Subject: Cleaning robot for solar parks

We wash solar parks and resell machines to other contractors. Crews now scrub by hand from ladders. We need a portable, radio-controlled tracked crawler that drives over the modules and washes them with a 1200 mm roller brush. We expect to sell 200 a year.

It must work on tables pitched up to 25 degrees, wet, at 45 m/min or more, and spread its weight over the glass. A set of batteries should last an 8-hour shift; our chargers are 24 V. If the radio link drops, it must stop within half a metre and stay put.

Water comes at up to 10 bar through a hose ending in a G1/2 male thread. The hose drags with about 50 N and must be able to trail in any direction. Somebody will lean on its connection, so allow 100 N there. The whole brush width must be wetted. Bristles wear, so the crew must be able to lower the brush by at least 15 mm, and it must give way upwards when it meets a clamp.

Two people carry it. It may weigh 60 kg complete, but neither of them should carry more than 25 kg at a time, so it may come apart by hand. Each lifting point must stand 500 N. Ready to work, with the hose connection turned sideways, it must be no longer than 1.1 m, and it must pass our trailer's 1.45 m door sideways.

It is hosed down daily, so the electrics need IP65. Parts standing in the sun reach 65 °C.

We aim at a works cost of 4,500 euros. The builder we have in mind is an ordinary small machinery firm with metal cutting, forming, welding and machining, some printing and plastics work, and suppliers for castings, mouldings, extrusions, rubber, coatings and electronics.

## Design

**What the slope asks**

The weight budget is 44 kg, but the chosen pieces add up to about 50 kg, so I size the drive on 493 N. At 25 degrees the machine pulls 493 × sin 25 = 208 N downhill. With 50 N of hose that makes 258 N, on 447 N of pressure against the glass: a friction of 0.58. A brush working against the climb at its rated torque adds 4.3 N m / 0.07 m = 61 N and raises this to 0.71. I specify a soft tread rubber rated at 0.8 on wet glass. That needs no suction, but the margin is small. The brush driver's 9 N m peak would ask 0.87 and start a slide, so it must be cut below 99 N × 0.07 m = 6.9 N m. A slide could drop the machine on someone, so the box has an eye for a safety line from a self-retracting load arrester, rated for slopes, on the table's upper edge. This keeps slack out of the brush, and the crew must move it along. The eye is a 5 mm plate welded flat on the deck's rear edge, which takes the pull along the sheet; the 2.5 mm rear wall would bend under it. A catch of 2 kN, four times the weight, puts 2000 / (2 × 10 × 5) = 20 MPa beside its hole; the catch is to be tested. The line leads clear only to the rear and the sides, so the crew must back up the slope and never point the brush uphill.

**One brush in front**

Six fan nozzles along the hood's front edge pass 6 × 2.6 = 15.6 L/min at 2 bar, all of it from the customer's hose.

A brush at each end would clean in both directions, but the front hood ends 641 mm from the box's middle, and two make 1282 mm. The limit is 1100 mm. One brush in front gives about 1000 mm, with the line's eye behind.

A sealed box, 660 x 280 mm, sits between two track units. It holds the batteries, drivers and traction motors. The tracks are 100 mm wide with 520 mm on the glass, a mean pressure of 493 N / 0.104 m² = 4.7 kPa. Four road rollers per side spread the load between the end wheels.

**Turning the tracks**

A 43-tooth wheel on a 10 mm pitch moves 430 mm per turn. A 3000 rpm motor through 25:1 gives 120 rpm, or 51.6 m/min. The climb, with the brush against it, asks 319 N / 2 × 0.068 m = 10.9 N m per wheel. The 200 W gearmotor gives 14 N m rated and 41 N m peak.

Placed in line with its wheel, each motor with gear stage and brake would take about 180 mm. Two need 360 mm, and the box has 275 mm inside. Right-angle gearboxes let the motors lie back along the walls.

If one track carries all the grip on level glass, its shaft sees 0.8 × 493 × 0.068 = 27 N m. On the 11 mm core beside the gearbox keyway of the stainless 303 shaft that is 103 MPa in shear, before the keyway's notch, where fatigue is still to be worked out. A bearing on each side of the wheel takes the belt load. The key bears in an aluminium hexagon 60 mm long, pressed into the acetal wheel.

The front wheel drives; the rear idler slides in slots, 4 mm back to tighten and 16 mm forward to release the track.

**Holding a 1200 mm brush straight**

A 16 mm steel shaft through the brush would sag about 1.5 mm under itself and the bristles. A 35 x 2.5 mm aluminium tube sags 0.3 mm and weighs less than half as much. Acetal hubs and stainless stubs carry it in sealed bearings. The idle-end bearing floats, and the plastic core is pinned at one end only, so it can grow in the sun.

The end plates stand 1252 mm apart over their outsides. A 164 mm motor in line would bring this to 1416 mm before any coupling, with the door at 1450 mm. I put the motor behind the beam and drive the brush by toothed belt, for 1285 mm overall. The 150 W motor with 10:1 gearing turns it at 300 rpm with 4.3 N m. The driver's 9 N m peak pulls 9 / 0.0159 = 570 N in a belt rated for 650 N.

**Brush depth and bumps**

The head hangs on two 10 mm pins, and its weight rests on one M6 screw, 34 mm ahead of them. The brush is 164 mm ahead, so one turn moves it 4.8 mm. A forked tongue around a fixed stop limits travel to 51 mm up and 20 mm down. Nothing holds the head down, so it is free to ride up over a clamp.

If a brush tip catches, the tracks can resist about 394 N × 0.26 m = 102 N m of yaw, 0.26 m being their grip's mean distance from the middle. That is 170 N at the tip, but about 600 N at one pin. The arms bolt through the front wall into a 10 mm bar, since the 2.5 mm wall alone is too thin for their threads.

**Hose and lid**

A brass swivel on the lid turns through a full circle and carries a half-inch pipe, which keeps the hose off the machine. From the pedestal below it, a 10 mm hose arches to the spray line on the hood. A 100 N hand on its coupling makes 100 × 0.5 = 50 N m at the pedestal. The 2 mm lid alone is too limp for this and for an even gasket, so a 2.5 mm doubler and a 33 mm deep channel are bonded beneath it. The fans are about 290 mm wide on the glass at a 229 mm pitch, so they overlap.

**Making 200 a year**

The cost aim rules out moulds and castings: 400 drive wheels, 400 idlers and 1,600 rollers a year would have to pay for three tools. The wheels are hobbed acetal rod, all cut with one stock hob. Box, lid, fenders and hood are laser-cut 5052 sheet, bent where needed, and the box is welded. Track plates are cut from 8 mm 6061. Arms, lugs, stop and tongue all come from one T section. The beam is standard slotted profile. Shafts are turned stainless. Gearmotors, tracks, brush, batteries, drivers, bearings and fittings are bought.

Acetal grows about 0.035 mm per 10 K on a 35 mm bearing. A fit 0.2 mm tight therefore holds for 57 K above the workshop, to about 75 °C.

**Power, leads and stopping**

Two 24 V, 26 Ah packs feed a changeover switch, fuses, a contactor and three drivers. The drivers stand on the floor, which takes their heat. Motor leads run inside the box; the brush cable leaves by a sealed plug and is clipped along the beam. Closed-end nuts keep screw holes from becoming leaks.

After 0.2 s without radio, a watchdog drops the contactor and closes both brakes. Each brake holds 1.3 × 25 = 32.5 N m at the wheel, more than the tread can pass on.

**Assembly and service**

The box is welded, coated and fitted with its handles. Each track unit is built on its inner plate and screwed on from outside; gearmotor, drive wheel, track and outer plate follow. Drivers, electronics tray and batteries go in through the hatch. The brush head is built separately, pinned on and plugged in. The lid with its swivel comes last. For service, three knobs free the lid; the middle one then locks the hose pipe aft. Four thumb screws free the batteries.

**Check against the brief**

- Brush width 1200 mm: met.
- Slope 25 degrees: torque met for driving straight, 10.9 of 14 N m; grip to be tested. Turning on the spot there is missed, as on paper it slips: dragging the tracks round takes 0.8 × 447 × 0.52 / 4 / 0.426 = 109 N, plus 104 N for the slope, and one track grips 179 N. They must be shorter or wider apart.
- Speed, 45 m/min: met at the motors' rated 24 V, 51.6 m/min; on a nearly flat pack, to be tested. At 21 V it is only 51.6 × 21 / 24 = 45 m/min before losses, so the packs must change over sooner.
- Pressure on the glass: 4.7 kPa mean; peaks under the rollers to be tested.
- 8 hours: 1248 Wh / 150 W = 8.3 h on level glass, less what the earlier changeover leaves in the packs, to be tested. Missed in long work on steep tables, which will fall short: the model has one pair of packs, and the draw there has to be measured. Would the buyer accept a spare pair of packs for those, changed during the shift?
- Stop within 0.5 m and stay put: 0.17 m of delay and about 0.19 m of skid downhill with the hose pulling too, to be tested; the brakes must close within the 0.14 m left.
- Hose: G1/2 and full swing met; 10 bar and 100 N to be tested.
- Wetting: to be tested; on paper the fans overlap.
- Brush lowering: met, 20 mm for 15 asked.
- Giving way upwards: the head is free to rise 51 mm; riding over a clamp is to be tested.
- 24 V chargers: to be tested. Each pack has its own charge socket, but needs a charger for lithium cells that ends at 29.4 V. Do the buyer's do so?
- Mass: met, about 50 of 60 kg. Without the 9.5 kg head, which comes off by hand with two pins, a plug and a push-in hose, each person carries about 20 of 25 kg.
- Lifting points, 500 N: to be tested.
- Length about 1000 mm and width 1285 mm: met (limits 1100 and 1450 mm).
- IP65: to be tested.
- 65 °C: on paper the wheels' bearing fits keep 0.2 − 0.16 = 0.04 mm, less the bore's tolerance, still to be set; creep of the acetal is to be tested. The drive wheel's 0.09 mm press on its hexagon is lost, as the acetal outgrows it by about 0.12 mm; washers keep it in place, but it needs a tighter press. Batteries in the closed box to be tested; lithium cells usually stand 60 °C, so they need a sun shield.
- 4,500 euros: not costed; prices must be gathered before release. Stock sections, one hob and no moulds serve it.

Weak spots: with the head on, the machine hangs nose-down from its handles. Two people lifting it whole could drop it, and would carry 493 / 9.81 / 2 = 25.1 kg each, over the limit, so a sign on the fender beside each handle orders the head off before every lift. The lid with the parked pipe asks an estimated 11 N m, and a falling lid crushes fingers. Two 6 N m hinges would leave only 1 N m to spare, so three hold it with 18 N m. Opening it takes (11 + 18) / 0.53 = 55 N at its rear edge, and the lid is still to be weighed. There are no edge sensors, so the operator must watch the table's end. The machine could drive off onto someone, so sensors at both ends must stop the tracks. This need is missed. Still to be worked out are a sensor that tells the table's end from wet glass and from the gaps between modules, its place and wiring, and its reach, which must cover the skid and may mean reversing more slowly. The model below lacks these sensors, and that holds up its release.

design.py (build123d, millimetres) builds the pieces and their assembly, and ends with product, the parts list, where each made piece names the folder of its shop programs. Part 1 of 4:

FILE: design.py
"""Tracked solar panel cleaning robot with a 1200 mm roller brush. x forward, y to the left, z up from the glass."""

import math

from build123d import *


SIDES = (-1, 1)  # right, left
UP, DOWN, AHEAD, BACK, LEFT, RIGHT = (0, 0, 1), (0, 0, -1), (1, 0, 0), (-1, 0, 0), (0, 1, 0), (0, -1, 0)
ON, UNDER = (Align.CENTER, Align.CENTER, Align.MIN), (Align.CENTER, Align.CENTER, Align.MAX)

# Materials
SHEET, BAR, PROFILE = "aluminium 5052-H32", "aluminium 6061-T6", "aluminium 6063-T6"
SHAFT, STAINLESS, BRASS, ACETAL = "stainless steel 303", "stainless steel 304", "brass C360", "acetal (POM)"

# Standard parts
PITCH = {3: 0.5, 4: 0.7, 5: 0.8, 6: 1}
CLEAR = {3: 3.4, 4: 4.5, 5: 5.5, 6: 6.6}
KEY_AF = {3: 2.5, 4: 3, 5: 4, 6: 5}
CAP_HEAD = {4: 7, 5: 8.5, 6: 10}  # ISO 4762
BUTTON_HEAD = {3: (5.7, 1.65), 4: (7.6, 2.2), 5: (9.5, 2.75), 6: (10.5, 3.3)}  # ISO 7380
NUT = {4: (7, 3.2), 5: (8, 4.7), 6: (10, 5.2)}  # ISO 4032: across flats, height
CLINCH = {3: (4.2, 6.3), 4: (5.4, 7.9), 5: (6.4, 8.7)}  # hole, body
BLIND_NUT, KNURL = {3: (9.6, 5.3), 4: (11.2, 7.1), 5: (11.2, 7.1)}, 0.09  # closed-end clinch nuts: length, thread; their knurled ring is drawn as a tight shank
HEX_HEAD, LOCK_NUT = {5: 3.5, 6: 4}, {4: (5, 6.6), 5: (6.2, 7.5)}  # ISO 4017: height; ISO 10511: height, collar
SUNK_HEAD, THIN_NUT, THICK_WASHER = 11.2, 2, (5.3, 15, 2)  # ISO 10642 M5; ISO 4035 M4; DIN 7349 M5
# Bearings are sealed and stainless; their balls and seals are drawn as part of the outer ring
BEARINGS = {6000: (10, 26, 8, 15.1), 6001: (12, 28, 8, 17.1), 6003: (17, 35, 10, 22.8), 6202: (15, 35, 11, 21.4), 6902: (15, 28, 7, 19.2)}  # bore, outside, width, inner ring
CIRCLIPS = {10: (9.6, 1, 3.3), 12: (11.5, 1, 3.3), 15: (14.3, 1, 3.6), 17: (16.2, 1, 3.8), 20: (19, 1.2, 4)}  # DIN 471: groove, thickness, lug
BORE_CLIP_GROOVE, BORE_CLIP_T = 37, 1.5  # DIN 472, bore 35
G18, G14, G12 = (9.73, 0.907), (13.16, 1.337), (20.96, 1.814)  # ISO 228 pipe threads: diameter, pitch
LEAD_IN = 0.5
TIGHT, TIGHT_PLASTIC, SLIP = 0.02, 0.09, 0.02  # on the diameter: pressed into metal, pressed into acetal, slid on by hand
TIGHT_WHEEL = 0.2  # a bearing in an acetal wheel, which grows 0.1% on it every 10 K: tight to 75 C in the idlers and 95 C in the rollers
WASHER, LARGE_WASHER, BONDED_SEAL = {20: (21, 37, 3)}, {4: (4.3, 12, 1), 6: (6.4, 18, 1.6)}, (5.7, 10, 1)  # ISO 7089, ISO 7093, M5: bore, outside, thickness
WHEEL_GROWTH = 0.2  # room at each circlip for an acetal wheel to grow in the sun

# Box
BOX_L, BOX_W, WALL = 660, 280, 2.5
FLOOR_Z, DECK_Z, KEEL = 41, 165, 15  # KEEL: the bevel under each end
INNER_Y, CEILING_Z = BOX_W / 2 - WALL, DECK_Z - WALL
HATCH_X, HATCH_W, HATCH_R = (-230, 192), 220, 6
DECK_RIB, DECK_RIB_X, DECK_RIB_SNIPE = (2 * INNER_Y - 2, 25, 5), (-264.5, 238), 10  # across the deck, under the knobs and under the hinges
GASKET_W, GASKET_T, GASKET_GAP = 10, 10, 6.5  # soft closed-cell EPDM, 35 kPa when the lid's skirt meets the deck and squeezes it by 35%
PANEL_GASKET_W, PANEL_GASKET_T, PANEL_GASKET_GAP = 3, 2, 1.4  # the same foam under the rims of switch and meter, squeezed by 30% when they snap in
# The gaskets are drawn at their free height, reaching into what presses on them
BATTERY, BATTERY_X, BATTERY_PLAY, BATTERY_GAP = (230, 92, 76), -111, 3.5, 0.5  # the packs slide in freely, with a foam liner at each end and one between them
BATTERY_Y, LINER = (BATTERY[1] + BATTERY_PLAY) / 2, (170, 24)
PAD_T, CROSSMEMBER_H = 3, 30
CROSSMEMBER_X = [BATTERY_X + s * (BATTERY[0] / 2 + BATTERY_PLAY + WALL / 2) for s in SIDES]
RAIL_L, RAIL_Z, RAIL_X, RAIL_PITCH, RAIL_SCREW_Y = 150, 122, (-140, 125), 120, 101.5
RAIL_W = INNER_Y - BATTERY_Y - BATTERY[1] / 2 - BATTERY_GAP  # the packs stand between the rear pair of rails
BAR_W, TRAY_T, TRAY_W = 25, 5, 217
MOUNT_Z, MOUNT_PITCH, ARM_Y = 88, 50, 85
ARM_HOLES = [s * ARM_Y + k * MOUNT_PITCH / 2 for s in SIDES for k in SIDES]
MOUNT_HOLES = ARM_HOLES + [k * MOUNT_PITCH / 2 for k in SIDES]
NUT_BAR = (244, 25, 10)
RIVET_NUT_HOLE = 9  # closed M6 nuts in the rear wall, on the arms' pattern
SWITCH_AT, SWITCH_CUT = (59, 131), (22, 28.5)
METER_AT, METER_CUT = (-20, 137), (54, 26)
SOCKET_AT, SOCKET_D, SOCKET_FLANGE, SOCKET_FLANGE_T, SOCKET_SCREWS = (15, 141), 20, 30, 3, 23
SOCKET_HOLES = [(i * SOCKET_SCREWS / 2, j * SOCKET_SCREWS / 2) for i in SIDES for j in SIDES]
SOCKET_NUTS = [(SOCKET_AT[0] + y, SOCKET_AT[1] + z) for y, z in SOCKET_HOLES]
AERIAL_AT, AERIAL_D = (-54, 141), 6.35
SOCKET_RING, AERIAL_RING, FACE_GROOVE = (22, 2), (7, 1), (1.3, 0.75)  # O-rings under their flanges: bore, cord; the groove's width and depth, in cords
FENDER_T, FENDER_Z, FENDER_W, FENDER_L, FENDER_TIP, FENDER_ANGLE = 2, 160, 120, 634, 22, 40
CORNER_R = 4  # on the free corners of fenders and hood
FENDER_FLANGE, FENDER_SCREW_X, FENDER_SCREW_Z = 24, (-285, -95, 95, 285), 143
HANDLE_X, HANDLE_Y, HANDLE_SPAN, HANDLE_H, HANDLE_D, HANDLE_R = -8, 131, 96, 37, 8, 14
HANDLE_FEET = [(HANDLE_X + k * HANDLE_SPAN / 2, s * HANDLE_Y) for s in SIDES for k in SIDES]
FERRULE_D, FERRULE_H, FERRULE_FLOOR, HANDLE_TAP = 13, 6, 2, 10
VENT_HOLE, VENT_Y = 8, 115  # in the floor, 18 clear of its seam: a ball-end driver passes to each handle screw at 8 degrees, then a membrane vent closes it
VENTS = [(x, math.copysign(VENT_Y, y)) for x, y in HANDLE_FEET]
LINE_EYE, LINE_EYE_AT, LINE_EYE_HOLE = (64, 36, 5), (-328, -95), (-14, 16)  # for the safety line's hook, behind the rear wall and clear of switch and meter; LINE_EYE_HOLE: place, diameter
LIFT_SIGN = (100, 50, 1)

# Lid
LID_X, LID_W, LID_T, LID_NOTCH, LID_OPENS = (-291, 236), 246, 2, 5, 110
DOUBLER_X, DOUBLER_W, DOUBLER_Z = (LID_X[0] + 2 * LID_T, LID_X[1] - LID_NOTCH), LID_W - 4 * LID_T, DECK_Z + GASKET_GAP  # bonded under the lid from knobs to hinges
LID_H = GASKET_GAP + WALL + LID_T
LID_Z = DECK_Z + LID_H
KNOBS = [(-279, -68), (-279, 68), (-250, 0)]
KNOB_STUD, KNOB_COLLAR = (18, 25), (5, 9, 6)  # the middle knob has the longer stud, and stands on a bright collar
LID_POST = (CLEAR[6], 12, GASKET_GAP)  # under each knob, so that it tightens on the deck
STIFFENER_X, STIFFENER_W, STIFFENER_H, STIFFENER_WINDOW = (HATCH_X[0] + 5, HATCH_X[1] - 5), 204, 33, (-210, 0, 160)  # carries the swivel and holds the lid flat on its gasket
HINGE_R, HINGE_L, HINGE_KNUCKLE, HINGE_LEAF, HINGE_PIN, HINGE_Y = 5, 58, 36, 3, 6, (-60, 60, 0)  # two hinges would barely hold the lid with the parked tube
HINGE_REACH, HINGE_STOP, HINGE_STUD = 38, 8, 10  # the leaf under the doubler, the tab that stops it, and its four studs
HINGE_X, HINGE_Z = LID_X[1] + HINGE_R + 1, DECK_Z + HINGE_R
HINGE_DECK_HOLES, HINGE_LID_HOLES = [(12, -22), (12, 22)], [(x, s * 10) for x in (-17, -33) for s in SIDES]
HINGE_SCREWS, LID_STUDS = ([(HINGE_X + x, middle + y) for middle in HINGE_Y for x, y in holes] for holes in (HINGE_DECK_HOLES, HINGE_LID_HOLES))

# Track: T10 toothed belt (DIN 7721) with a vulcanised tread
TRACK_Y, TRACK_W, TRACK_PITCH, TRACK_TEETH = 213, 100, 10, 142
TRACK_LAND, TRACK_BACK, TREAD_T = 0.93, 1.07, 6.5  # from the pitch line: in to the wheel, out to the rubber; the rubber
TRACK_T = TRACK_BACK + TREAD_T
TRACK_TOOTH = (5.3, 3.5, 2.5)  # root, tip, height
CHEVRONS, CHEVRON_GAP, CHEVRON_DEPTH, CHEVRON_LEAD = 60, 6, 4, 22
RIB_W, RIB_H, GROOVE_W, GROOVE_DEPTH = 6, 4, 7, 7  # guide rib and the wheels' groove
DRIVE_TEETH, IDLER_TEETH, ROLLER_TEETH = 43, 33, 16
MODULE, FLANK_ANGLE = 3, 20  # a stock hob, shifted to give the T10 groove within 0.4 (6.6 wide at the tips, 4.3 at the belt's tooth depth), but deeper
WHEEL_ROD = {DRIVE_TEETH: 137, IDLER_TEETH: 105, ROLLER_TEETH: 51}  # hobbed as rod; the tips are then turned down to the belt
DRIVE_R, IDLER_R, ROLLER_R = (n * TRACK_PITCH / (2 * math.pi) for n in (DRIVE_TEETH, IDLER_TEETH, ROLLER_TEETH))
DRIVE_Z, IDLER_Z, ROLLER_Z = (TRACK_T + r for r in (DRIVE_R, IDLER_R, ROLLER_R))
FREE_RUN = (TRACK_TEETH - (DRIVE_TEETH + IDLER_TEETH) / 2) * TRACK_PITCH / 2
WHEELBASE = FREE_RUN - (DRIVE_R - IDLER_R) ** 2 / FREE_RUN
DRIVE_X = 256
IDLER_X = DRIVE_X - WHEELBASE
ROLLER_X = [-169 + 107 * k for k in range(4)]
SPACER_X, SPACER_Z, SPACER_D = [-185 + 166 * k for k in range(3)], 71, 12
SPIGOT_D, SPIGOT_L, SPIGOT_PLAY, SPIGOT_SEAT, SPACER_TAP = 9, 3, 0.05, 3.5, 17  # the spacers' spigots line the outer plate's bearing up with the housing
PLATE_T, PLATE_GAP = 8, 120
PLATE_IN = BOX_W / 2 + PLATE_T  # the faces between which the wheels run
PLATE_OUT = PLATE_IN + PLATE_GAP
WHEEL_Y = TRACK_Y - TRACK_W / 2
PLATE_REAR, PLATE_Z, PLATE_NOSE, ROLLER_LUG = -294, (37, 84), 30, 9
INNER_PLATE_X, INNER_PLATE_Z, INNER_PLATE_BOSS = (-300, 302), (22, 100), 44
PLATE_SCREWS = [(-202 + 97 * k, z) for k in range(3) for z in (52, 90)]  # driven from outside, between the wheels
SLOT_W, SLOT_TRAVEL = 12.2, (4, 16)  # back to tighten; forward for 32 of slack, of which the rib needs 25 to pass over the teeth
BLOCK, BLOCK_SCREWS, TENSION_H = (10, 28, 12), 19, 7
OUTER_BLOCK_X, INNER_BLOCK_X, TENSION_ROD = -231, -290, 85
DRIVE_DISH, DRIVE_DISH_IN, DRIVE_DISH_OUT = 112, 30, 10
DRIVE_HOLE, DRIVE_HOLE_R, DRIVE_BORE = 24, 40, 20
WHEEL_HUB_AF, WHEEL_HUB_L = 32, TRACK_W - DRIVE_DISH_IN - DRIVE_DISH_OUT  # the key bears in a hexagon of aluminium, pressed into the wheel
IDLER_DISH, IDLER_DISH_DEPTH, IDLER_HOLE, IDLER_HOLE_R = 84, 10, 12, 31
ROLLER_SEAT = 10  # depth of the bearing seats
AXLE_TAP, AXLE_FLOAT, ROLLER_BAR, IDLER_BAR, IDLER_END_D = 14, 0.5, 12, 17, 12

# Track drive
GEARBOX, GEARBOX_W, GEARBOX_SCREWS, GEARBOX_BORE = 62, 68, 50, 14
GEARBOX_PILOT, GEARBOX_PILOT_L, GEARBOX_TAP = 40, 6, 10  # its pilot passes the wall and centres it in the bearing housing
MOTOR_FRAME, MOTOR_ENDS = 60, (76, 176, 212)  # behind the output: planetary stage, motor, brake
GEARBOX_HOLES = [(i * GEARBOX_SCREWS / 2, j * GEARBOX_SCREWS / 2) for i in SIDES for j in SIDES]
HOUSING_PILOT, HOUSING_D, HOUSING_FLANGE, HOUSING_L, HOUSING_PCD, HOUSING_RECESS = 55, 84, 6, 29, 70, 4
HOUSING_HOLES = [(s * HOUSING_PCD / 2, 0) for s in SIDES]
CLIP_LAND = 2
SEAT_START = CLIP_LAND + BORE_CLIP_T + 0.1  # a bearing's face behind a bore circlip
SEAL = (17, 30, 7)
SHAFT_START, SHAFT_HOLE = 72, GEARBOX_PILOT + 1
SHAFT_BEARING, COLLAR_Y = BOX_W / 2 + HOUSING_RECESS + SEAT_START, BOX_W / 2 + HOUSING_L + 2
HUB_Y = (WHEEL_Y + DRIVE_DISH_IN, WHEEL_Y + TRACK_W - DRIVE_DISH_OUT)
HUB_SEAT = (HUB_Y[0] - WASHER[DRIVE_BORE][2], HUB_Y[1] + WASHER[DRIVE_BORE][2])  # a washer at each end keeps the wheel on its hub
BEARING_FLANGE = (30.5, 1.5)  # F6902: the flange lies on the outer plate, and the inner ring floats on the shaft
OUTER_BEARING_Y = PLATE_OUT + PLATE_T + BEARING_FLANGE[1] - BEARINGS[6902][2]
GEARBOX_KEY, WHEEL_KEY = (5, 40, 105, 3, 2.3), (6, 50, sum(HUB_Y) / 2, 3.5, 2.8)  # DIN 6885: width, length, middle, depth in the shaft, in the hub

# Brush head
BEAM_L, BEAM_W, BEAM_H, BEAM_X, BEAM_Z = 1232, 20, 40, 426, 68
BEAM_SLOT, BEAM_LIP, BEAM_DEEP, BEAM_CORE, BEAM_TAP = 5, 1.8, 6.3, 4.2, 18  # 20 x 40 profile, slot 5
BEAM_REAR, BEAM_TOP = BEAM_X - BEAM_W / 2, BEAM_Z + BEAM_H / 2
BEAM_ROWS = [BEAM_Z + k * BEAM_H / 4 for k in SIDES]
HOOD_T, HOOD_FACETS = 2.5, [(24, 0), (51, 51), (40, 29), (37, 0), (100, -15)]  # length and slope, from the beam forward; over 6 clear of the brush, and still clear with 100 N on a corner
HOOD_SCREW_Y, CABLE_CLIP_Y = (-590, -290, -100, 100, 290, 590), (-290, -100)
BRUSH_X, BRUSH_Z, BRUSH_L, BRUSH_D, CORE_D = 526, 70, 1200, 140, 46
BRUSH_TUBE_D, BRUSH_TUBE_BORE, CORE_BORE = 35, 30, 35.4  # the tube carries the load; the plastic core is pinned at the drive end only, and grows along it in the sun
TUFT_RINGS, TUFTS, TUFT_W, TUFT_TWIST = 120, 12, (9.6, 14), 3  # TUFT_W: at the core, at the tip
HUB_D, HUB_L, HUB_FLANGE, STUB_D, STUB_END_D, STUB_IN, BRUSH_PIN_Y, BRUSH_PIN = 31, 45, 5, 16, 12, 560, 583, 5
END_T, END_H, MOTOR_PAD, MOTOR_PAD_X = 10, 44, 66, (347, 440)
END_Y = BEAM_L / 2 + END_T
BELT_PITCH, BELT_TEETH, BELT_W, PULLEY_TEETH = 5, 78, 16, 20  # AT5
BELT_CENTRES = (BELT_TEETH - PULLEY_TEETH) * BELT_PITCH / 2
PULLEY_Y, PULLEY_HUB, PULLEY_L, PULLEY_KEY = END_Y + 1, 7, 27, (4, 20, END_Y + 14, 2.5, 1.8)
MOTOR_X, MOTOR_PILOT, MOTOR_SCREWS, MOTOR_FLANGE, MOTOR_SLIDE, BRUSH_MOTOR_L = BRUSH_X - BELT_CENTRES, 40, 52, 8, 2, 164
MOTOR_HOLES = [(i * MOTOR_SCREWS / 2, j * MOTOR_SCREWS / 2) for i in SIDES for j in SIDES]
COVER_H, COVER_DEPTH, COVER_WALL, COVER_FLOOR, COVER_POST, COVER_SCREW_X = 42, 32, 2.5, 3, 12, (420, 497)
COVER_SINK_D, COVER_SINK, COVER_SPAN = 8, 20, BELT_CENTRES + MOTOR_SLIDE + 1  # its rear end leaves the pulley room to tighten the belt

# Brush mount, all cut from one T section
TEE_W, TEE_BASE, TEE_WEB, TEE_H, TEE_L = 70, 8.5, 12, 70, 40
PIVOT_X, PIVOT_Z, PIVOT_D, PIVOT_EYE, BUSH_D, BUSH_FLANGE, PIVOT_PLAY = 362, 72, 10, 12, 12, 1, 0.3
LUG_Y, ARM_Z = ARM_Y + TEE_WEB + BUSH_FLANGE + PIVOT_PLAY, 78
DEPTH_X, STOP_Z, STOP_PAD, TONGUE_Z, DEPTH_SCREW = 396, 66, 12, 70.7, 35
JAW_Z = 32  # the tongue is a fork, and the stop ends the head's travel both ways
HEAD_RANGE = [-18, 7]  # up until the lower jaw lands, with the hood 26 ahead of the plug; down until the upper one does, with the bristles bent by 20

# Water
TUBE_D, TUBE_BORE, FITTING_D, FITTING_REACH, TUBE_STOP = 10, 7, 17, 22, 7
SPRAY_EDGE, SPRAY_H, NOZZLE_PITCH, FEED_ANGLE = 16, 9, 229, 14  # from the hood's edge, above the hood; the feed rises from the hood
NOZZLE_Y = [NOZZLE_PITCH * (k - 2.5) for k in range(6)]
NOZZLE_L, NOZZLE_ORIFICE = 26, 1.8
SPRAY_CLIP_Y, FEED_EAR_Y, CLIP_REACH, CLIP_W = (-537, -229, 229, 537), (-20, 20), 13, 10
SPRAY_SCREW_Y = SPRAY_CLIP_Y + FEED_EAR_Y
SWIVEL_X, SWIVEL_ANGLE = 62, -101
FLANGE_W, FLANGE_T, FLANGE_SCREWS = 70, 4, 50
FLANGE_HOLES = [(i * FLANGE_SCREWS / 2, j * FLANGE_SCREWS / 2) for i in SIDES for j in SIDES]
COLUMN_D, COLUMN_H, COLUMN_FLAT, COLUMN_PORT, COLUMN_BORE, COLUMN_SPIGOT = 28, 43, 11, 18, 9, 12
COLUMN_Z = LID_Z + FLANGE_T
SPINDLE_Z, SPINDLE_THREAD, SPINDLE_SCREWED, SPINDLE_BORE = COLUMN_Z + COLUMN_H, (20, 1.5), 11, 10
SPINDLE_COLLAR, SPINDLE_COLLAR_H, SPINDLE_FLATS, SPINDLE_NECK = 25, 6, 22, 21
BODY_GAP, BODY_D, BODY_H, BODY_RIB_W, BODY_RIB_FLAT, BODY_TOP, BODY_PORT = 8, 52, 47, 28, 19, 77, 62
BODY_Z = SPINDLE_Z + BODY_GAP
SWIVEL_GAP, INNER_SLEEVE, OUTER_SLEEVE = 10, (17.3, 21.3), (30, 34)  # between the two bearings; bore and outside of its sleeves
SWIVEL_BEARINGS = (SEAT_START, SEAT_START + BEARINGS[6003][2] + SWIVEL_GAP)
BODY_SEAT = SWIVEL_BEARINGS[1] + BEARINGS[6003][2]
SWIVEL_RING, WEEP_H, WEEP_D, WEEP_ROOM = 45, 39, 5, 29  # the O-ring and the weep hole, above the body's underside
# The weep hole is tapped M5. The middle knob, which must come out before the lid opens, is screwed in there onto one of four flats of the spindle, and parks the tube aft.
PARK_FLATS, PARK_FLAT_W, PARK_ANGLE = 15.4, 6, -180
SWING_D, SWING_WALL, SWING_L, SWING_THREAD = 21.3, 3.7, 490, 12  # half-inch pipe
SWING_START = BODY_RIB_FLAT - SWING_THREAD
COUPLING_AF, COUPLING_L = 27, 28
COUPLING_START = SWING_START + SWING_L - SWING_THREAD

# Electrics
TRAY_X, TRAY_Z = RAIL_X[1], RAIL_Z + TRAY_T
EAR_T, EAR_W, EAR_REACH = 3.5, 16, 5
FLOOR_TOP = FLOOR_Z + WALL  # drivers and pack selector stand on the floor, which takes their heat outside
DRIVER, DRIVER_X, PLUG_H = (44, 100, 30), {"right": 75, "left": 125, "brush": 175}, 8
DRIVER_PLUGS = {"supply": -33, "phases": -11, "Hall": 11, "signals": 33}
SELECTOR, SELECTOR_X, SELECTOR_PLUGS = (30, 120, 25), 29, {"right": (-7, -BATTERY_Y), "left": (-7, BATTERY_Y), "out": (7, -18)}
MODULES = {"terminals": ((22, 76, 22), (73, -48)), "fuses": ((25, 46, 25), (112, -64)), "contactor": ((32, 32, 36), (166, -72))}  # size, place
FUSE_PITCH = 14
RECEIVER, RECEIVER_AT = (40, 27, 14), (172, 50)
BOARD, BOARD_R, BOARD_AT, BOARD_LIFT = (70, 90, 1.6), 2, (100, 48), 7
BOARD_HOLES = [(i * 31, j * 41) for i in SIDES for j in SIDES]
BOARD_PLUGS = {"right driver": (-28, -22), "left driver": (-28, 0), "brush driver": (-28, 22), "right brake": (-15, -39), "supply": (0, -39), "contactor": (15, -39),
               "left brake": (-15, 39), "switch": (0, 39), "meter": (15, 39), "receiver": (28, 14)}


def way(angle):
    return math.cos(math.radians(angle)), math.sin(math.radians(angle))


def at(point, axis=UP, across=None):
    """The place whose z points along axis and whose x along across."""
    return Plane(point, x_dir=across or (LEFT if abs(axis[0]) > 0.9 else AHEAD), z_dir=axis).location


def revolved(outline):
    """A turned shape from its half section of (diameter, z) corners."""
    with BuildPart() as part:
        with BuildSketch(Plane.XZ):
            Polygon(*[(d / 2, z) for d, z in outline], align=None)
        revolve(axis=Axis.Z)
    return part.part


def stepped(*steps, bore=False, edge=LEAD_IN):
    """The outline of a shaft or bore from (diameter, from, to) steps, with a lead-in on each end and proud corner."""
    sign, corners = (-1 if bore else 1), []
    for k, (d, start, end) in enumerate(steps):
        rises = [sign * (d - steps[j][0]) / 2 if 0 <= j < len(steps) else 2 * edge for j in (k - 1, k + 1)]
        lead = [rise if rise < 1.2 * edge else min(edge, rise / 2) for rise in rises]
        lead = [0 if 0 <= j < len(steps) and steps[j][2] - steps[j][1] < 1.7 else c for j, c in zip((k - 1, k + 1), lead)]  # a circlip's groove stays sharp
        corners += [(d - sign * 2 * lead[0], start), (d, start + lead[0])] if lead[0] > 0 else [(d, start)]
        corners += [(d, end - lead[1]), (d - sign * 2 * lead[1], end)] if lead[1] > 0 else [(d, end)]
    return list(dict.fromkeys((round(d, 3), round(z, 3)) for d, z in corners))


def turned(outside, inside=None):
    return revolved(outside + (inside[::-1] if inside else [(0, outside[-1][1]), (0, outside[0][1])]))


def tapped_hole(d, depth, pitch=None):
    """A blind tapped hole down from z = 0: the thread at its major diameter, the tap drill three pitches deeper."""
    pitch = pitch or PITCH[d]
    core = d - pitch
    return revolved([(0, 0), (d, 0), (d, -depth), (core, -depth), (core, -depth - 3 * pitch), (0, -depth - 3 * pitch - 0.3 * core)])


def folded(line, t):
    """The section of a bent sheet that lies left of line, with inside radii of one thickness."""
    runs = [(Vector(b) - Vector(a)).normalized() for a, b in zip(line, line[1:])]
    lefts = [Vector(-r.Y, r.X) for r in runs]
    other = [Vector(p) + (a + b) * (t / (1 + a.dot(b))) for p, a, b in zip(line, lefts[:1] + lefts, lefts + lefts[-1:])]
    with BuildSketch() as section:
        Polygon(*line, *[(p.X, p.Y) for p in other[::-1]], align=None)
        for k in range(1, len(line) - 1):
            inner, outer = (other[k], line[k]) if runs[k - 1].cross(runs[k]).Z > 0 else (line[k], other[k])
            fillet(section.vertices().sort_by_distance(inner)[0], t)
            fillet(section.vertices().sort_by_distance(outer)[0], 2 * t)
    return section.sketch


def key_slot(d, key):
    """A shaft's keyway, on its +x side."""
    width, length, middle, deep, _ = key
    with BuildPart() as slot:
        with BuildSketch(Plane((d / 2 - deep, 0, middle), x_dir=UP, z_dir=AHEAD)):
            SlotOverall(length, width)
        extrude(amount=width)
    return slot.part


def keyed_bore(d, key):
    with BuildSketch() as bore:
        Circle(d / 2)
        Rectangle(d / 2 + key[4], key[0], align=(Align.MIN, Align.CENTER))
    return bore.sketch


# ---------------------------------------------------------------- standard parts
def make_screw(d, length, head):
    """A socket screw; head: its outline above the bearing face."""
    with BuildPart() as screw:
        add(revolved([(0, -length), (0.77 * d, -length), (d, 0.12 * d - length), *head, (0, head[-1][1])]))
        with BuildSketch(Plane.XY.offset(head[-1][1])):
            RegularPolygon((KEY_AF[d] if head[-1][1] >= d else 0.6 * d) / 2, 6, major_radius=False)
        extrude(amount=-0.4 * d, mode=Mode.SUBTRACT)
    return screw.part


def make_cap_screw(d, length):
    return make_screw(d, length, [(d, 0), (CAP_HEAD[d], 0), (CAP_HEAD[d], 0.9 * d), (0.9 * CAP_HEAD[d], d)])


def make_button_screw(d, length):
    wide, high = BUTTON_HEAD[d]
    return make_screw(d, length, [(d, 0), (wide, 0), (wide, 0.15 * high), (0.9 * wide, 0.4 * high), (0.7 * wide, 0.75 * high), (0.42 * wide, high)])


def make_sunk_screw(length):
    return make_screw(5, length, [(5, (5 - SUNK_HEAD) / 2), (SUNK_HEAD, 0)])


def make_hexagon(af, height, bore=0):
    with BuildPart() as hexagon:
        with BuildSketch():
            RegularPolygon(af / 2, 6, major_radius=False)
        extrude(amount=height)
        add(turned([(af, 0), (1.2 * af, 0.06 * af), (1.2 * af, height - 0.06 * af), (af, height)]), mode=Mode.INTERSECT)
        if bore:
            Hole(bore / 2)
    return hexagon.part


def make_nut(d):
    return make_hexagon(*NUT[d], d)


def make_lock_nut(d):
    height, collar = LOCK_NUT[d]
    with BuildPart() as nut:
        add(make_nut(d))
        add(turned([(collar, NUT[d][1]), (collar - 1, height)], [(d, NUT[d][1]), (d, height)]))
    return nut.part


def make_hex_bolt(d, length):
    with BuildPart() as bolt:
        add(make_hexagon(NUT[d][0], HEX_HEAD[d]))
        add(turned([(d - 1.2, -length), (d, 0.6 - length), (d, 0)]))
    return bolt.part


def make_rod(d, start, end):
    return turned(stepped((d, start, end)))


def make_ring(bore, outside, length):
    with BuildPart() as ring:
        Cylinder(outside / 2, length, align=ON)
        Hole(bore / 2)
    return ring.part


def make_clinch_nut(d):
    hole, body = CLINCH[d]
    return revolved([(d, -0.9), (hole, -0.9), (hole, 0), (body, 0), (body, 2), (d, 2)])


def make_blind_nut(d):
    (hole, body), (end, threaded) = CLINCH[d], (length - 0.9 for length in BLIND_NUT[d])
    return revolved([(d, -0.9), (hole + KNURL, -0.9), (hole + KNURL, 0), (body, 0), (body, 2), (hole - 0.2, 2), (hole - 0.2, end), (0, end), (0, end - 2), (d, threaded)])


def make_rivet_nut():
    return revolved([(6, 0.5), (11, 0.5), (11, 0), (RIVET_NUT_HOLE, 0), (RIVET_NUT_HOLE, -WALL), (11, -WALL), (11, -WALL - 1.5), (RIVET_NUT_HOLE, -WALL - 2), (RIVET_NUT_HOLE, -18), (0, -18), (0, -16), (6, -16)])


def make_inner_ring(size):
    bore, _, width, ring = BEARINGS[size]
    return turned([(ring, 0), (ring, width)], stepped((bore, 0, width), bore=True, edge=0.3))


def make_outer_ring(size):
    _, outside, width, ring = BEARINGS[size]
    return turned(stepped((outside, 0, width), edge=0.3), [(ring + 0.1, 0), (ring + 0.1, width)])


def make_flanged_ring(size):
    (_, _, width, ring), (flange, t) = BEARINGS[size], BEARING_FLANGE
    with BuildPart() as outer:
        add(make_outer_ring(size))
        with Locations((0, 0, width - t)):
            add(make_ring(ring + 0.1, flange, t))
    return outer.part


def make_thumb_screw():
    with BuildPart() as screw:
        add(turned([(3.2, -10), (4, -9.6), (4, 0), (8, 0), (8, 6), (15.2, 6), (16, 6.4), (16, 9.1), (15.2, 9.5)]))
        with Locations((0, 0, 7.75)), PolarLocations(8, 23):  # straight knurl
            Box(0.6, 0.6, 3.5, rotation=(0, 0, 45), mode=Mode.SUBTRACT)
    return screw.part


def make_vent():
    """Its head lies under z = 0, and its barb snaps in behind the floor."""
    d = VENT_HOLE - 0.1
    return revolved([(0, -4), (11, -4), (13, -3), (13, 0), (d, 0), (d, WALL + 0.05), (VENT_HOLE + 0.8, WALL + 0.05), (d - 0.9, WALL + 4), (d - 2, WALL + 4), (d - 2, -2), (0, -2)])


def make_shaft_clip(d):
    groove, t, lug = CIRCLIPS[d]
    with BuildPart() as clip:
        with BuildSketch():
            with Locations((0, 0.12 * lug)):
                Circle(groove / 2 + 0.48 * lug)
            Rectangle(2.6 * lug, groove / 2 + lug, align=(Align.CENTER, Align.MAX))
            Circle(groove / 2 + lug, mode=Mode.INTERSECT)
            Circle(groove / 2, mode=Mode.SUBTRACT)
            Rectangle(0.8 * lug, d, align=(Align.CENTER, Align.MAX), mode=Mode.SUBTRACT)
            with Locations(*[(s * 0.85 * lug, -groove / 2 - 0.3 * lug) for s in SIDES]):
                Circle(0.2 * lug, mode=Mode.SUBTRACT)
        extrude(amount=t)
    return clip.part


def make_bore_clip():
    r = BORE_CLIP_GROOVE / 2
    with BuildPart() as clip:
        with BuildSketch():
            Circle(r)
            with Locations((0, -0.7)):
                Circle(r - 2.7, mode=Mode.SUBTRACT)
            with Locations((0, 3.5 - r)):
                Rectangle(17, 4.6)
            Circle(r, mode=Mode.INTERSECT)
            Rectangle(6.8, 2 * r, align=(Align.CENTER, Align.MAX), mode=Mode.SUBTRACT)
            with Locations(*[(s * 6, 3.8 - r) for s in SIDES]):
                Circle(1.1, mode=Mode.SUBTRACT)
        extrude(amount=BORE_CLIP_T)
    return clip.part


def make_o_ring(bore, cord):
    with BuildPart() as ring:
        Torus((bore + cord) / 2, cord / 2)
    return ring.part


def face_groove(bore, cord):
    wide, deep = FACE_GROOVE
    return make_ring(bore, bore + 2 * wide * cord, deep * cord)


def make_lip_seal():
    d, outside, w = SEAL
    return revolved([(outside - 0.9, 0), (outside, 0.7), (outside, w - 0.7), (outside - 0.9, w), (outside - 3.4, w), (outside - 3.4, 2), (d + 4.2, 2), (d + 4.2, w - 0.4), (d + 3.2, w - 0.4), (d, 5), (d + 2.8, 2), (d + 3, 0)])


def make_key(d, key):
    return key_slot(d, key)


def make_slot_nut():
    with BuildPart() as nut:
        with BuildSketch(Plane.YZ.offset(-4)):
            Polygon((-4, 0), (-4, -2.4), (-2.7, -3.7), (2.7, -3.7), (4, -2.4), (4, 0), (2.4, 0), (2.4, 0.8), (-2.4, 0.8), (-2.4, 0), align=None)
        extrude(amount=11.5)
        Hole(2.5)
    return nut.part


# ---------------------------------------------------------------- box
def tub_line():
    """The outside of the tub, from the rear rim round the floor to the front rim."""
    half = [(BOX_L / 2 - KEEL, FLOOR_Z), (BOX_L / 2, FLOOR_Z + KEEL), (BOX_L / 2, CEILING_Z)]
    return [(-x, z) for x, z in half[::-1]] + half


def make_tub():
    with BuildPart() as tub:
        with BuildSketch(Plane.XZ):
            add(folded(tub_line(), WALL))
        extrude(amount=INNER_Y, both=True)
        with BuildSketch(Plane.YZ.offset(BOX_L / 2)):
            with Locations(*[(y, MOUNT_Z) for y in MOUNT_HOLES]):
                Circle(CLEAR[6] / 2)
            for place, d in ((SOCKET_AT, SOCKET_D), (AERIAL_AT, AERIAL_D)):
                with Locations(place):
                    Circle(d / 2 + 0.1)
            with Locations(*SOCKET_NUTS):
                Circle(CLINCH[3][0] / 2)
        with BuildSketch(Plane.YZ.offset(-BOX_L / 2)):
            with Locations(*[(y, MOUNT_Z) for y in ARM_HOLES]):
                Circle(RIVET_NUT_HOLE / 2)
            for place, cut in ((SWITCH_AT, SWITCH_CUT), (METER_AT, METER_CUT)):
                with Locations(place):
                    Rectangle(*cut)
        with BuildSketch(Plane.XY.offset(FLOOR_Z)):
            for places, d in ((FLOOR_SCREWS, CLINCH[4][0]), (VENTS, VENT_HOLE)):
                with Locations(*places):
                    Circle(d / 2)
        extrude(amount=WALL, both=True, mode=Mode.SUBTRACT)
    return tub.part


def make_side_wall():
    with BuildPart() as wall:
        with BuildSketch() as flat:
            Polygon(*tub_line(), align=None)
            fillet(flat.vertices().sort_by(Axis.Y)[:4], 2 * WALL)
            with Locations((DRIVE_X, DRIVE_Z)):
                Circle(SHAFT_HOLE / 2, mode=Mode.SUBTRACT)
            with Locations(*[(DRIVE_X + x, DRIVE_Z + z) for x, z in GEARBOX_HOLES]):
                Circle(CLEAR[5] / 2, mode=Mode.SUBTRACT)
            with Locations(*PLATE_SCREWS):
                Circle(CLINCH[5][0] / 2, mode=Mode.SUBTRACT)
            with Locations(*[(x, FENDER_SCREW_Z) for x in FENDER_SCREW_X]):
                Circle(CLINCH[4][0] / 2, mode=Mode.SUBTRACT)
        extrude(amount=WALL)
    return wall.part


def make_deck():
    with BuildPart() as deck:
        with BuildSketch():
            Rectangle(BOX_L, BOX_W)
            with Locations((sum(HATCH_X) / 2, 0)):
                RectangleRounded(HATCH_X[1] - HATCH_X[0], HATCH_W, HATCH_R, mode=Mode.SUBTRACT)
            with Locations(*KNOBS):
                Circle(CLINCH[5][0] / 2, mode=Mode.SUBTRACT)
            with Locations(*HINGE_SCREWS):
                Circle(CLINCH[4][0] / 2, mode=Mode.SUBTRACT)
            with Locations(*HANDLE_FEET):
                Circle(CLEAR[5] / 2, mode=Mode.SUBTRACT)
        extrude(amount=WALL)
    return deck.part


def make_deck_rib():
    """Its upper edge is y = 0."""
    length, depth, t = DECK_RIB
    with BuildPart() as rib:
        with BuildSketch() as flat:
            Rectangle(length, depth, align=(Align.CENTER, Align.MAX))
            chamfer(flat.vertices().group_by(Axis.Y)[0], DECK_RIB_SNIPE)
        extrude(amount=t)
    return rib.part


def make_crossmember():
    with BuildPart() as member:
        with BuildSketch():
            Rectangle(2 * INNER_Y, CROSSMEMBER_H, align=(Align.CENTER, Align.MIN))
            with Locations(*[(s * 60, 0) for s in SIDES]):  # limber holes
                Circle(6, mode=Mode.SUBTRACT)
        extrude(amount=WALL)
    return member.part


def make_rail():
    with BuildPart() as rail:
        with BuildSketch() as flat:
            Rectangle(RAIL_L, RAIL_W, align=(Align.CENTER, Align.MAX))
            fillet(flat.vertices().group_by(Axis.Y)[0], 4)
            with Locations(*[(k * RAIL_PITCH / 2, RAIL_SCREW_Y - INNER_Y) for k in SIDES]):
                Circle(CLINCH[4][0] / 2, mode=Mode.SUBTRACT)
        extrude(amount=WALL)
    return rail.part


def make_strip(length, width, t, holes, d):
    with BuildPart() as strip:
        with BuildSketch():
            RectangleRounded(length, width, 4)
            with Locations(*[(x, 0) for x in holes]):
                Circle(d / 2, mode=Mode.SUBTRACT)
        extrude(amount=t)
    return strip.part


def make_battery_bar():
    return make_strip(TRAY_W, BAR_W, TRAY_T, (-RAIL_SCREW_Y, RAIL_SCREW_Y), CLEAR[4])


def make_line_eye():
    return make_strip(*LINE_EYE, (LINE_EYE_HOLE[0],), LINE_EYE_HOLE[1])


def make_nut_bar():
    with BuildPart() as bar:
        Box(*NUT_BAR, align=ON)
        with Locations(*[(y, 0) for y in MOUNT_HOLES]):
            Hole(3)
    return bar.part


def make_backing_strip():
    return make_strip(HANDLE_SPAN + 24, 12, WALL, (-HANDLE_SPAN / 2, HANDLE_SPAN / 2), CLEAR[5])


def make_battery_pad():
    with BuildPart() as pad:
        with BuildSketch():
            RectangleRounded(BATTERY[0] - 8, 2 * BATTERY_Y + BATTERY[1], 6)
        extrude(amount=PAD_T)
    return pad.part


def make_battery_liner():
    with BuildPart() as liner:
        with BuildSketch():
            RectangleRounded(*LINER, 4)
        extrude(amount=PAD_T)
    return liner.part


GASKET_INSIDE = (HATCH_X[1] - HATCH_X[0], HATCH_W, HATCH_R)
GASKET_OUTSIDE = tuple(size + k * GASKET_W for size, k in zip(GASKET_INSIDE, (2, 2, 1)))


def make_gasket():
    with BuildPart() as gasket:
        with BuildSketch():
            RectangleRounded(*GASKET_OUTSIDE)
            RectangleRounded(*GASKET_INSIDE, mode=Mode.SUBTRACT)
        extrude(amount=GASKET_T)
    return gasket.part


def panel_rim(cut):
    return [size + 2 * PANEL_GASKET_W for size in cut]


def make_panel_gasket(cut):
    with BuildPart() as gasket:
        with BuildSketch():
            RectangleRounded(*panel_rim(cut), 1)
            Rectangle(*cut, mode=Mode.SUBTRACT)
        extrude(amount=PANEL_GASKET_T)
    return gasket.part


def make_switch_gasket():
    return make_panel_gasket(SWITCH_CUT)


def make_meter_gasket():
    return make_panel_gasket(METER_CUT)


def make_fender():
    """Its top is z = 0 and the face against the box y = 0."""
    reach, drop = (FENDER_TIP * v for v in way(FENDER_ANGLE))
    with BuildPart() as fender:
        with BuildSketch(Plane.XZ.offset(-FENDER_W)):
            add(folded([(FENDER_L / 2 + reach, -drop), (FENDER_L / 2, 0), (-FENDER_L / 2, 0), (-FENDER_L / 2 - reach, -drop)], FENDER_T))
        extrude(amount=FENDER_W - 2 * FENDER_T)
        fillet(fender.edges().group_by(Axis.Y)[-1].filter_by(lambda e: abs(e.length - FENDER_T) < 0.01), CORNER_R)
        with BuildSketch(Plane.YZ):
            add(folded([(4 * FENDER_T, 0), (0, 0), (0, -FENDER_FLANGE)], FENDER_T))
        extrude(amount=FENDER_L / 2 - 4 * FENDER_T, both=True)
        with BuildSketch(Plane.XZ):
            with Locations(*[(x, FENDER_SCREW_Z - FENDER_Z) for x in FENDER_SCREW_X]):
                Circle(CLEAR[4] / 2)
        extrude(amount=-FENDER_T, mode=Mode.SUBTRACT)
    return fender.part


def make_lift_sign():
    with BuildPart() as sign:
        with BuildSketch():
            RectangleRounded(*LIFT_SIGN[:2], 4)
        extrude(amount=LIFT_SIGN[2])
    return sign.part


def make_handle():
    half, high = HANDLE_SPAN / 2, HANDLE_H - FERRULE_FLOOR
    with BuildPart() as handle:
        with BuildLine(Plane.XZ) as path:
            FilletPolyline((-half, 0), (-half, high), (half, high), (half, 0), radius=HANDLE_R)
        with BuildSketch():
            with Locations((-half, 0)):
                Circle(HANDLE_D / 2)
        sweep(path=path.wire())
        with Locations(*[at((k * half, 0, 0), DOWN) for k in SIDES]):
            add(tapped_hole(5, HANDLE_TAP), mode=Mode.SUBTRACT)
    return handle.part


FERRULE_OUTSIDE = [(FERRULE_D, 0), (FERRULE_D, FERRULE_FLOOR), (10, FERRULE_H)]
FERRULE_INSIDE = [(CLEAR[5], 0), (CLEAR[5], FERRULE_FLOOR), (HANDLE_D + 0.2, FERRULE_FLOOR), (HANDLE_D + 0.2, FERRULE_H)]


def make_ferrule():
    return turned(FERRULE_OUTSIDE, FERRULE_INSIDE)


# ---------------------------------------------------------------- lid
def make_lid():
    """Its top is z = 0."""
    rear, front = LID_X
    with BuildPart() as lid:
        with BuildSketch(Plane.XZ):
            add(folded([(front, -LID_H), (front, 0), (rear, 0), (rear, -LID_H)], LID_T))
        extrude(amount=LID_W / 2 - 2 * LID_T, both=True)
        with BuildSketch(Plane.YZ.offset(rear + 2 * LID_T)):
            add(folded([(LID_W / 2, -LID_H), (LID_W / 2, 0), (-LID_W / 2, 0), (-LID_W / 2, -LID_H)], LID_T))
        extrude(amount=front - rear - 4 * LID_T)
        with BuildSketch():
            with Locations(*[(front, y) for y in HINGE_Y]):  # the hinges pass the skirt here
                Rectangle(2 * LID_NOTCH, HINGE_KNUCKLE + 2)
            with Locations(*KNOBS):
                Circle(CLEAR[6] / 2)
            with Locations(*[(SWIVEL_X + x, y) for x, y in FLANGE_HOLES]):
                Circle(CLEAR[5] / 2)
            with Locations(*LID_STUDS):
                Circle(2)  # flush studs
        extrude(amount=-LID_H, mode=Mode.SUBTRACT)
    return lid.part


def lid_openings():
    """The window and the pedestal's holes, through doubler and stiffener."""
    start, end, wide = STIFFENER_WINDOW
    with BuildSketch() as openings:
        with Locations(((start + end) / 2, 0)):
            RectangleRounded(end - start, wide, 20)
        with Locations(*[(SWIVEL_X + x, y) for x, y in FLANGE_HOLES]):
            Circle(CLEAR[5] / 2)
    return openings.sketch


def make_lid_doubler():
    rear, front = DOUBLER_X
    with BuildPart() as doubler:
        with BuildSketch():
            with Locations(((rear + front) / 2, 0)):
                RectangleRounded(front - rear, DOUBLER_W, CORNER_R)
            add(lid_openings(), mode=Mode.SUBTRACT)
            for places, d in ((KNOBS, CLEAR[6]), (LID_STUDS, CLEAR[4])):
                with Locations(*places):
                    Circle(d / 2, mode=Mode.SUBTRACT)
        extrude(amount=WALL)
    return doubler.part


def make_lid_stiffener():
    """Its top is z = 0."""
    rear, front = STIFFENER_X
    with BuildPart() as stiffener:
        with BuildSketch(Plane.YZ.offset(rear)):
            add(folded([(STIFFENER_W / 2, -STIFFENER_H), (STIFFENER_W / 2, 0), (-STIFFENER_W / 2, 0), (-STIFFENER_W / 2, -STIFFENER_H)], WALL))
        extrude(amount=front - rear)
        with BuildSketch():
            add(lid_openings())
        extrude(amount=-WALL, mode=Mode.SUBTRACT)
    return stiffener.part


def make_hinge_base():
    with BuildPart() as base:
        Cylinder(HINGE_R, HINGE_L, rotation=(90, 0, 0))
        with Locations((0, 0, -HINGE_R)):
            Box(18, HINGE_L, HINGE_LEAF, align=(Align.MIN, Align.CENTER, Align.MIN))
        Cylinder(HINGE_R + 0.1, HINGE_KNUCKLE + 0.2, rotation=(90, 0, 0), mode=Mode.SUBTRACT)
        Cylinder(HINGE_PIN / 2, HINGE_L, rotation=(90, 0, 0))
        with Locations(*HINGE_DECK_HOLES):
            Hole(CLEAR[4] / 2)
    return base.part


def make_hinge_leaf():
    with BuildPart() as leaf:
        Cylinder(HINGE_R - 0.2, HINGE_KNUCKLE, rotation=(90, 0, 0))
        Box(HINGE_REACH, HINGE_KNUCKLE, HINGE_LEAF, align=(Align.MAX, Align.CENTER, Align.CENTER))
        with Locations(Rot(0, -LID_OPENS, 0) * Pos(0, 0, HINGE_LEAF - HINGE_R)):  # the stop, which meets the base when the lid is open
            Box(HINGE_STOP, HINGE_KNUCKLE, HINGE_LEAF, align=(Align.MIN, Align.CENTER, Align.MIN))
        Cylinder(HINGE_PIN / 2 + 0.02, HINGE_KNUCKLE, rotation=(90, 0, 0), mode=Mode.SUBTRACT)
        with Locations(*HINGE_LID_HOLES):
            Hole(CLEAR[4] / 2)
    return leaf.part


def make_star_knob(stud):
    with BuildPart() as knob:
        with BuildSketch(Plane.XY.offset(8)) as star:
            Circle(12.5)
            with PolarLocations(14, 7):
                Circle(3.75, mode=Mode.SUBTRACT)
            fillet(star.vertices(), 1.5)
        extrude(amount=8)
        with Locations((0, 0, -6.5)):
            Sphere(22.5, mode=Mode.INTERSECT)
        add(turned([(3.8, -stud), (5, 0.6 - stud), (5, 0), (12, 0), (12, 8)]))
    return knob.part


# ---------------------------------------------------------------- track unit; turned pieces have z outboard
def track_point(s, h):
    """The point s along the track from under the idler, forward on the glass, and h outside the pitch line."""
    slope, s = 2 * math.atan((DRIVE_R - IDLER_R) / WHEELBASE), s % (TRACK_TEETH * TRACK_PITCH)
    for x, z, r, start, wrap in ((DRIVE_X, DRIVE_Z, DRIVE_R, 0, math.pi + slope), (IDLER_X, IDLER_Z, IDLER_R, math.pi + slope, math.pi - slope)):
        s -= WHEELBASE
        if s < r * wrap or x == IDLER_X:
            turn, run = start + max(s, 0) / r, min(s, 0)
            return x + (r + h) * math.sin(turn) + run * math.cos(turn), z - (r + h) * math.cos(turn) + run * math.sin(turn)
        s -= r * wrap


def loop(h):
    """All that lies inside the track, to h outside its pitch line."""
    wrap = TRACK_TEETH * TRACK_PITCH - 2 * WHEELBASE
    front = DRIVE_R * (math.pi + 2 * math.atan((DRIVE_R - IDLER_R) / WHEELBASE))
    a, b, c, d, e, f = (track_point(s, h) for s in (0, WHEELBASE, WHEELBASE + front / 2, WHEELBASE + front, 2 * WHEELBASE + front, 2 * WHEELBASE + (front + wrap) / 2))
    with BuildSketch() as inside:
        with BuildLine():
            Line(a, b)
            ThreePointArc(b, c, d)
            Line(d, e)
            ThreePointArc(e, f, a)
        make_face()
    return inside.sketch


def make_track_belt():
    root, tip, high = TRACK_TOOTH
    land = 0.03 - TRACK_LAND
    teeth = [track_point(k * TRACK_PITCH + u, h) for k in range(TRACK_TEETH) for u, h in ((-root / 2, land), (-tip / 2, land - high), (tip / 2, land - high), (root / 2, land))]
    with BuildPart() as belt:
        with BuildSketch():
            add(loop(TRACK_BACK))
            Polygon(*teeth, align=None, mode=Mode.SUBTRACT)
        extrude(amount=TRACK_W / 2, both=True)
        with BuildSketch():
            add(loop(0))
            add(loop(land - RIB_H), mode=Mode.SUBTRACT)
        extrude(amount=RIB_W / 2, both=True)
    return belt.part


def make_track_tread():
    def groove(s):
        floor, sections = TRACK_T - CHEVRON_DEPTH, []
        for across in (-1.02, -0.5, 0, 0.5, 1.02):
            lag = s - abs(across) * CHEVRON_LEAD
            corners = [track_point(lag + u * CHEVRON_GAP / 2, h) for u, h in ((-1, floor), (1, floor), (1, TRACK_T + 2), (-1, TRACK_T + 2))]
            sections.append(Wire.make_polygon([(x, y, across * TRACK_W / 2) for x, y in corners]))
        return Solid.make_loft(sections, ruled=True)

    with BuildPart() as tread:
        with BuildSketch():
            add(loop(TRACK_T))
            add(loop(TRACK_BACK), mode=Mode.SUBTRACT)
        extrude(amount=TRACK_W / 2, both=True)
        add([groove(k * TRACK_TEETH * TRACK_PITCH / CHEVRONS) for k in range(CHEVRONS)], mode=Mode.SUBTRACT)
    return tread.part


def tip_diameter(teeth):
    return teeth * TRACK_PITCH / math.pi - 2 * TRACK_LAND


def profile_shift(teeth):
    return (WHEEL_ROD[teeth] / MODULE - teeth - 2) / 2


def toothed(teeth):
    """A wheel's section, with a tooth on +x."""
    m, shift, angle = MODULE, profile_shift(teeth), math.radians(FLANK_ANGLE)
    base, tip = m * teeth / 2 * math.cos(angle), tip_diameter(teeth) / 2
    root = WHEEL_ROD[teeth] / 2 - 2.25 * m

    def flank(r, k, side):
        roll = math.acos(min(base / r, 1))
        half = (math.pi / 2 + 2 * shift * math.tan(angle)) / teeth + math.tan(angle) - angle - math.tan(roll) + roll
        return Vector(r, 0).rotate(Axis.Z, 360 * k / teeth + side * math.degrees(half))

    edges = []
    for k in range(teeth):
        rise, fall = ([flank(r, k, side) for r in (root, (root + tip) / 2, tip)] for side in SIDES)
        edges += [Edge.make_three_point_arc(*rise), Edge.make_three_point_arc(rise[2], flank(tip, k, 0), fall[2]), Edge.make_three_point_arc(*fall[::-1]), Edge.make_line(fall[0], flank(root, k + 1, -1))]
    return Face(Wire(edges))


def wheel_outside(teeth):
    d, middle = tip_diameter(teeth), TRACK_W / 2
    return stepped((d, 0, middle - GROOVE_W / 2), (d - 2 * GROOVE_DEPTH, middle - GROOVE_W / 2, middle + GROOVE_W / 2), (d, middle + GROOVE_W / 2, TRACK_W), edge=0)

def wheel_seats(size, depth, dish=None):
    """The bore of a wheel that runs on two bearings."""
    seat, through, sunk = BEARINGS[size][1] - TIGHT_WHEEL, BEARINGS[size][1] - 6, IDLER_DISH_DEPTH if dish else 0
    steps = [(seat, sunk, depth), (through, depth, TRACK_W - depth), (seat, TRACK_W - depth, TRACK_W - sunk)]
    return stepped(*([(dish, 0, IDLER_DISH_DEPTH), *steps, (dish, TRACK_W - IDLER_DISH_DEPTH, TRACK_W)] if dish else steps), bore=True)


IDLER_SEAT = IDLER_DISH_DEPTH + BEARINGS[6202][2] + 1
DRIVE_WHEEL_INSIDE = stepped((DRIVE_DISH, 0, DRIVE_DISH_IN), (WHEEL_HUB_AF - 0.5, DRIVE_DISH_IN, TRACK_W - DRIVE_DISH_OUT), (DRIVE_DISH, TRACK_W - DRIVE_DISH_OUT, TRACK_W), bore=True)
IDLER_INSIDE, ROLLER_INSIDE = wheel_seats(6202, IDLER_SEAT, IDLER_DISH), wheel_seats(6000, ROLLER_SEAT)


def make_wheel(teeth, inside, hole=0, hole_r=0, hexagon=0):
    outside = wheel_outside(teeth)
    with BuildPart() as wheel:
        with BuildSketch():
            add(toothed(teeth))
        extrude(amount=TRACK_W)
        add(turned([(d + 2 * (d == outside[0][0]), z) for d, z in outside], inside), mode=Mode.INTERSECT)
        if hole:
            with BuildSketch():
                with PolarLocations(hole_r, 3):
                    Circle(hole / 2)
                if hexagon:
                    RegularPolygon(hexagon / 2, 6, major_radius=False)
            extrude(amount=TRACK_W, mode=Mode.SUBTRACT)
    return wheel.part


def make_drive_wheel():
    return make_wheel(DRIVE_TEETH, DRIVE_WHEEL_INSIDE, DRIVE_HOLE, DRIVE_HOLE_R, WHEEL_HUB_AF - TIGHT_PLASTIC)


WHEEL_HUB_OUTSIDE = [(WHEEL_HUB_AF - 1, 0), (WHEEL_HUB_AF + 6, 2), (WHEEL_HUB_AF + 6, WHEEL_HUB_L - 2), (WHEEL_HUB_AF - 1, WHEEL_HUB_L)]
WHEEL_HUB_INSIDE = stepped((DRIVE_BORE, 0, WHEEL_HUB_L), bore=True)


def make_wheel_hub():
    with BuildPart() as hub:
        with BuildSketch():
            RegularPolygon(WHEEL_HUB_AF / 2, 6, major_radius=False)
            add(keyed_bore(DRIVE_BORE, WHEEL_KEY), mode=Mode.SUBTRACT)
        extrude(amount=WHEEL_HUB_L)
        add(turned(WHEEL_HUB_OUTSIDE, WHEEL_HUB_INSIDE), mode=Mode.INTERSECT)
    return hub.part


def make_idler():
    return make_wheel(IDLER_TEETH, IDLER_INSIDE, IDLER_HOLE, IDLER_HOLE_R)


def make_road_roller():
    return make_wheel(ROLLER_TEETH, ROLLER_INSIDE)


def clip_groove(d, face, side):
    """The step for a shaft circlip that lies against face, on that side of it."""
    groove, t, _ = CIRCLIPS[d]
    return (groove, *sorted((face, face + side * (t + 0.1))))


def grooved(d, start, end, *grooves):
    """The steps of a seat with grooves in it."""
    steps = []
    for groove in grooves:
        steps, start = steps + [(d, start, groove[1]), groove], groove[2]
    return steps + [(d, start, end)]


def clip_faces(size, places):
    """Where the two circlips of a wheel's axle hold its bearings."""
    return places[0] - WHEEL_GROWTH, places[1] + BEARINGS[size][2] + WHEEL_GROWTH


def axle_seats(size, places, bar, start, end):
    """A fixed axle: a seat and a circlip for each bearing, and bare bar between them."""
    d, _, width, _ = BEARINGS[size]
    middle = (bar, places[0] + width + AXLE_FLOAT, places[1] - AXLE_FLOAT)
    inner, outer = clip_faces(size, places)
    return [*grooved(d - SLIP, start, middle[1], clip_groove(d, inner, -1)), middle, *grooved(d - SLIP, middle[2], end, clip_groove(d, outer, 1))]


SEAL_JOURNAL = SHAFT_BEARING + BEARINGS[6202][2]
SHAFT_END = OUTER_BEARING_Y + BEARINGS[6902][2] + AXLE_FLOAT
DRIVE_SHAFT_OUTSIDE = stepped(
    (GEARBOX_BORE - SLIP, SHAFT_START, INNER_Y + 1), *grooved(15 + TIGHT / 2, INNER_Y + 1, SEAL_JOURNAL, clip_groove(15, SHAFT_BEARING, -1)), (SEAL[0], SEAL_JOURNAL, COLLAR_Y), (25, COLLAR_Y, HUB_SEAT[0]),
    *grooved(DRIVE_BORE - SLIP, HUB_SEAT[0], HUB_SEAT[1] + 5, clip_groove(20, HUB_SEAT[1] + WHEEL_GROWTH, 1)), (18, HUB_SEAT[1] + 5, OUTER_BEARING_Y - AXLE_FLOAT), (15 - SLIP, OUTER_BEARING_Y - AXLE_FLOAT, SHAFT_END))


def make_drive_shaft():
    with BuildPart() as shaft:
        add(turned(DRIVE_SHAFT_OUTSIDE))
        add([key_slot(GEARBOX_BORE, GEARBOX_KEY), key_slot(DRIVE_BORE, WHEEL_KEY)], mode=Mode.SUBTRACT)
        with Locations((0, 0, SHAFT_END)):
            add(tapped_hole(6, AXLE_TAP), mode=Mode.SUBTRACT)
    return shaft.part


IDLER_BEARING_Y = (WHEEL_Y + IDLER_SEAT - BEARINGS[6202][2], WHEEL_Y + TRACK_W - IDLER_SEAT)
TENSION_Y = (PLATE_IN + TENSION_H, PLATE_OUT + PLATE_T + TENSION_H)
IDLER_AXLE_OUTSIDE = stepped(
    (IDLER_END_D, BOX_W / 2 + 1, PLATE_IN + 0.2), *axle_seats(6202, IDLER_BEARING_Y, IDLER_BAR, PLATE_IN + 0.2, PLATE_OUT - 0.2), (IDLER_END_D, PLATE_OUT - 0.2, TENSION_Y[1] + 7))


def make_idler_axle():
    with BuildPart() as axle:
        add(turned(IDLER_AXLE_OUTSIDE))
        with Locations(*[at((0, 0, y), AHEAD) for y in TENSION_Y]):
            Hole(3)
    return axle.part


ROLLER_BEARING_Y = (WHEEL_Y + ROLLER_SEAT - BEARINGS[6000][2], WHEEL_Y + TRACK_W - ROLLER_SEAT)
ROLLER_AXLE_OUTSIDE = stepped(*axle_seats(6000, ROLLER_BEARING_Y, ROLLER_BAR, PLATE_IN, PLATE_OUT))
SPACER_OUTSIDE = stepped((SPIGOT_D - SPIGOT_PLAY, PLATE_IN - SPIGOT_L, PLATE_IN), (SPACER_D, PLATE_IN, PLATE_OUT), (SPIGOT_D - SPIGOT_PLAY, PLATE_OUT, PLATE_OUT + SPIGOT_L))


def make_tie(outside, tap):
    """A rod between the track's plates, tapped M5 at both ends."""
    with BuildPart() as tie:
        add(turned(outside))
        with Locations(at((0, 0, outside[0][1]), DOWN), at((0, 0, outside[-1][1]))):
            add(tapped_hole(5, tap), mode=Mode.SUBTRACT)
    return tie.part


def make_roller_axle():
    return make_tie(ROLLER_AXLE_OUTSIDE, AXLE_TAP)


def make_spacer():
    return make_tie(SPACER_OUTSIDE, SPACER_TAP)


def clipped_seat(start, end):
    """The steps of a 35 mm bearing seat with its circlip groove."""
    return [(35 - TIGHT, start, start + CLIP_LAND), (BORE_CLIP_GROOVE, start + CLIP_LAND, start + SEAT_START), (35 - TIGHT, start + SEAT_START, end)]


HOUSING_RING, SEAL_SEAT = 50, HOUSING_L - SEAL[2] - 0.5  # the O-ring lies on a step of the pilot and seals against the box
HOUSING_SHOULDER = SEAL_JOURNAL - BOX_W / 2
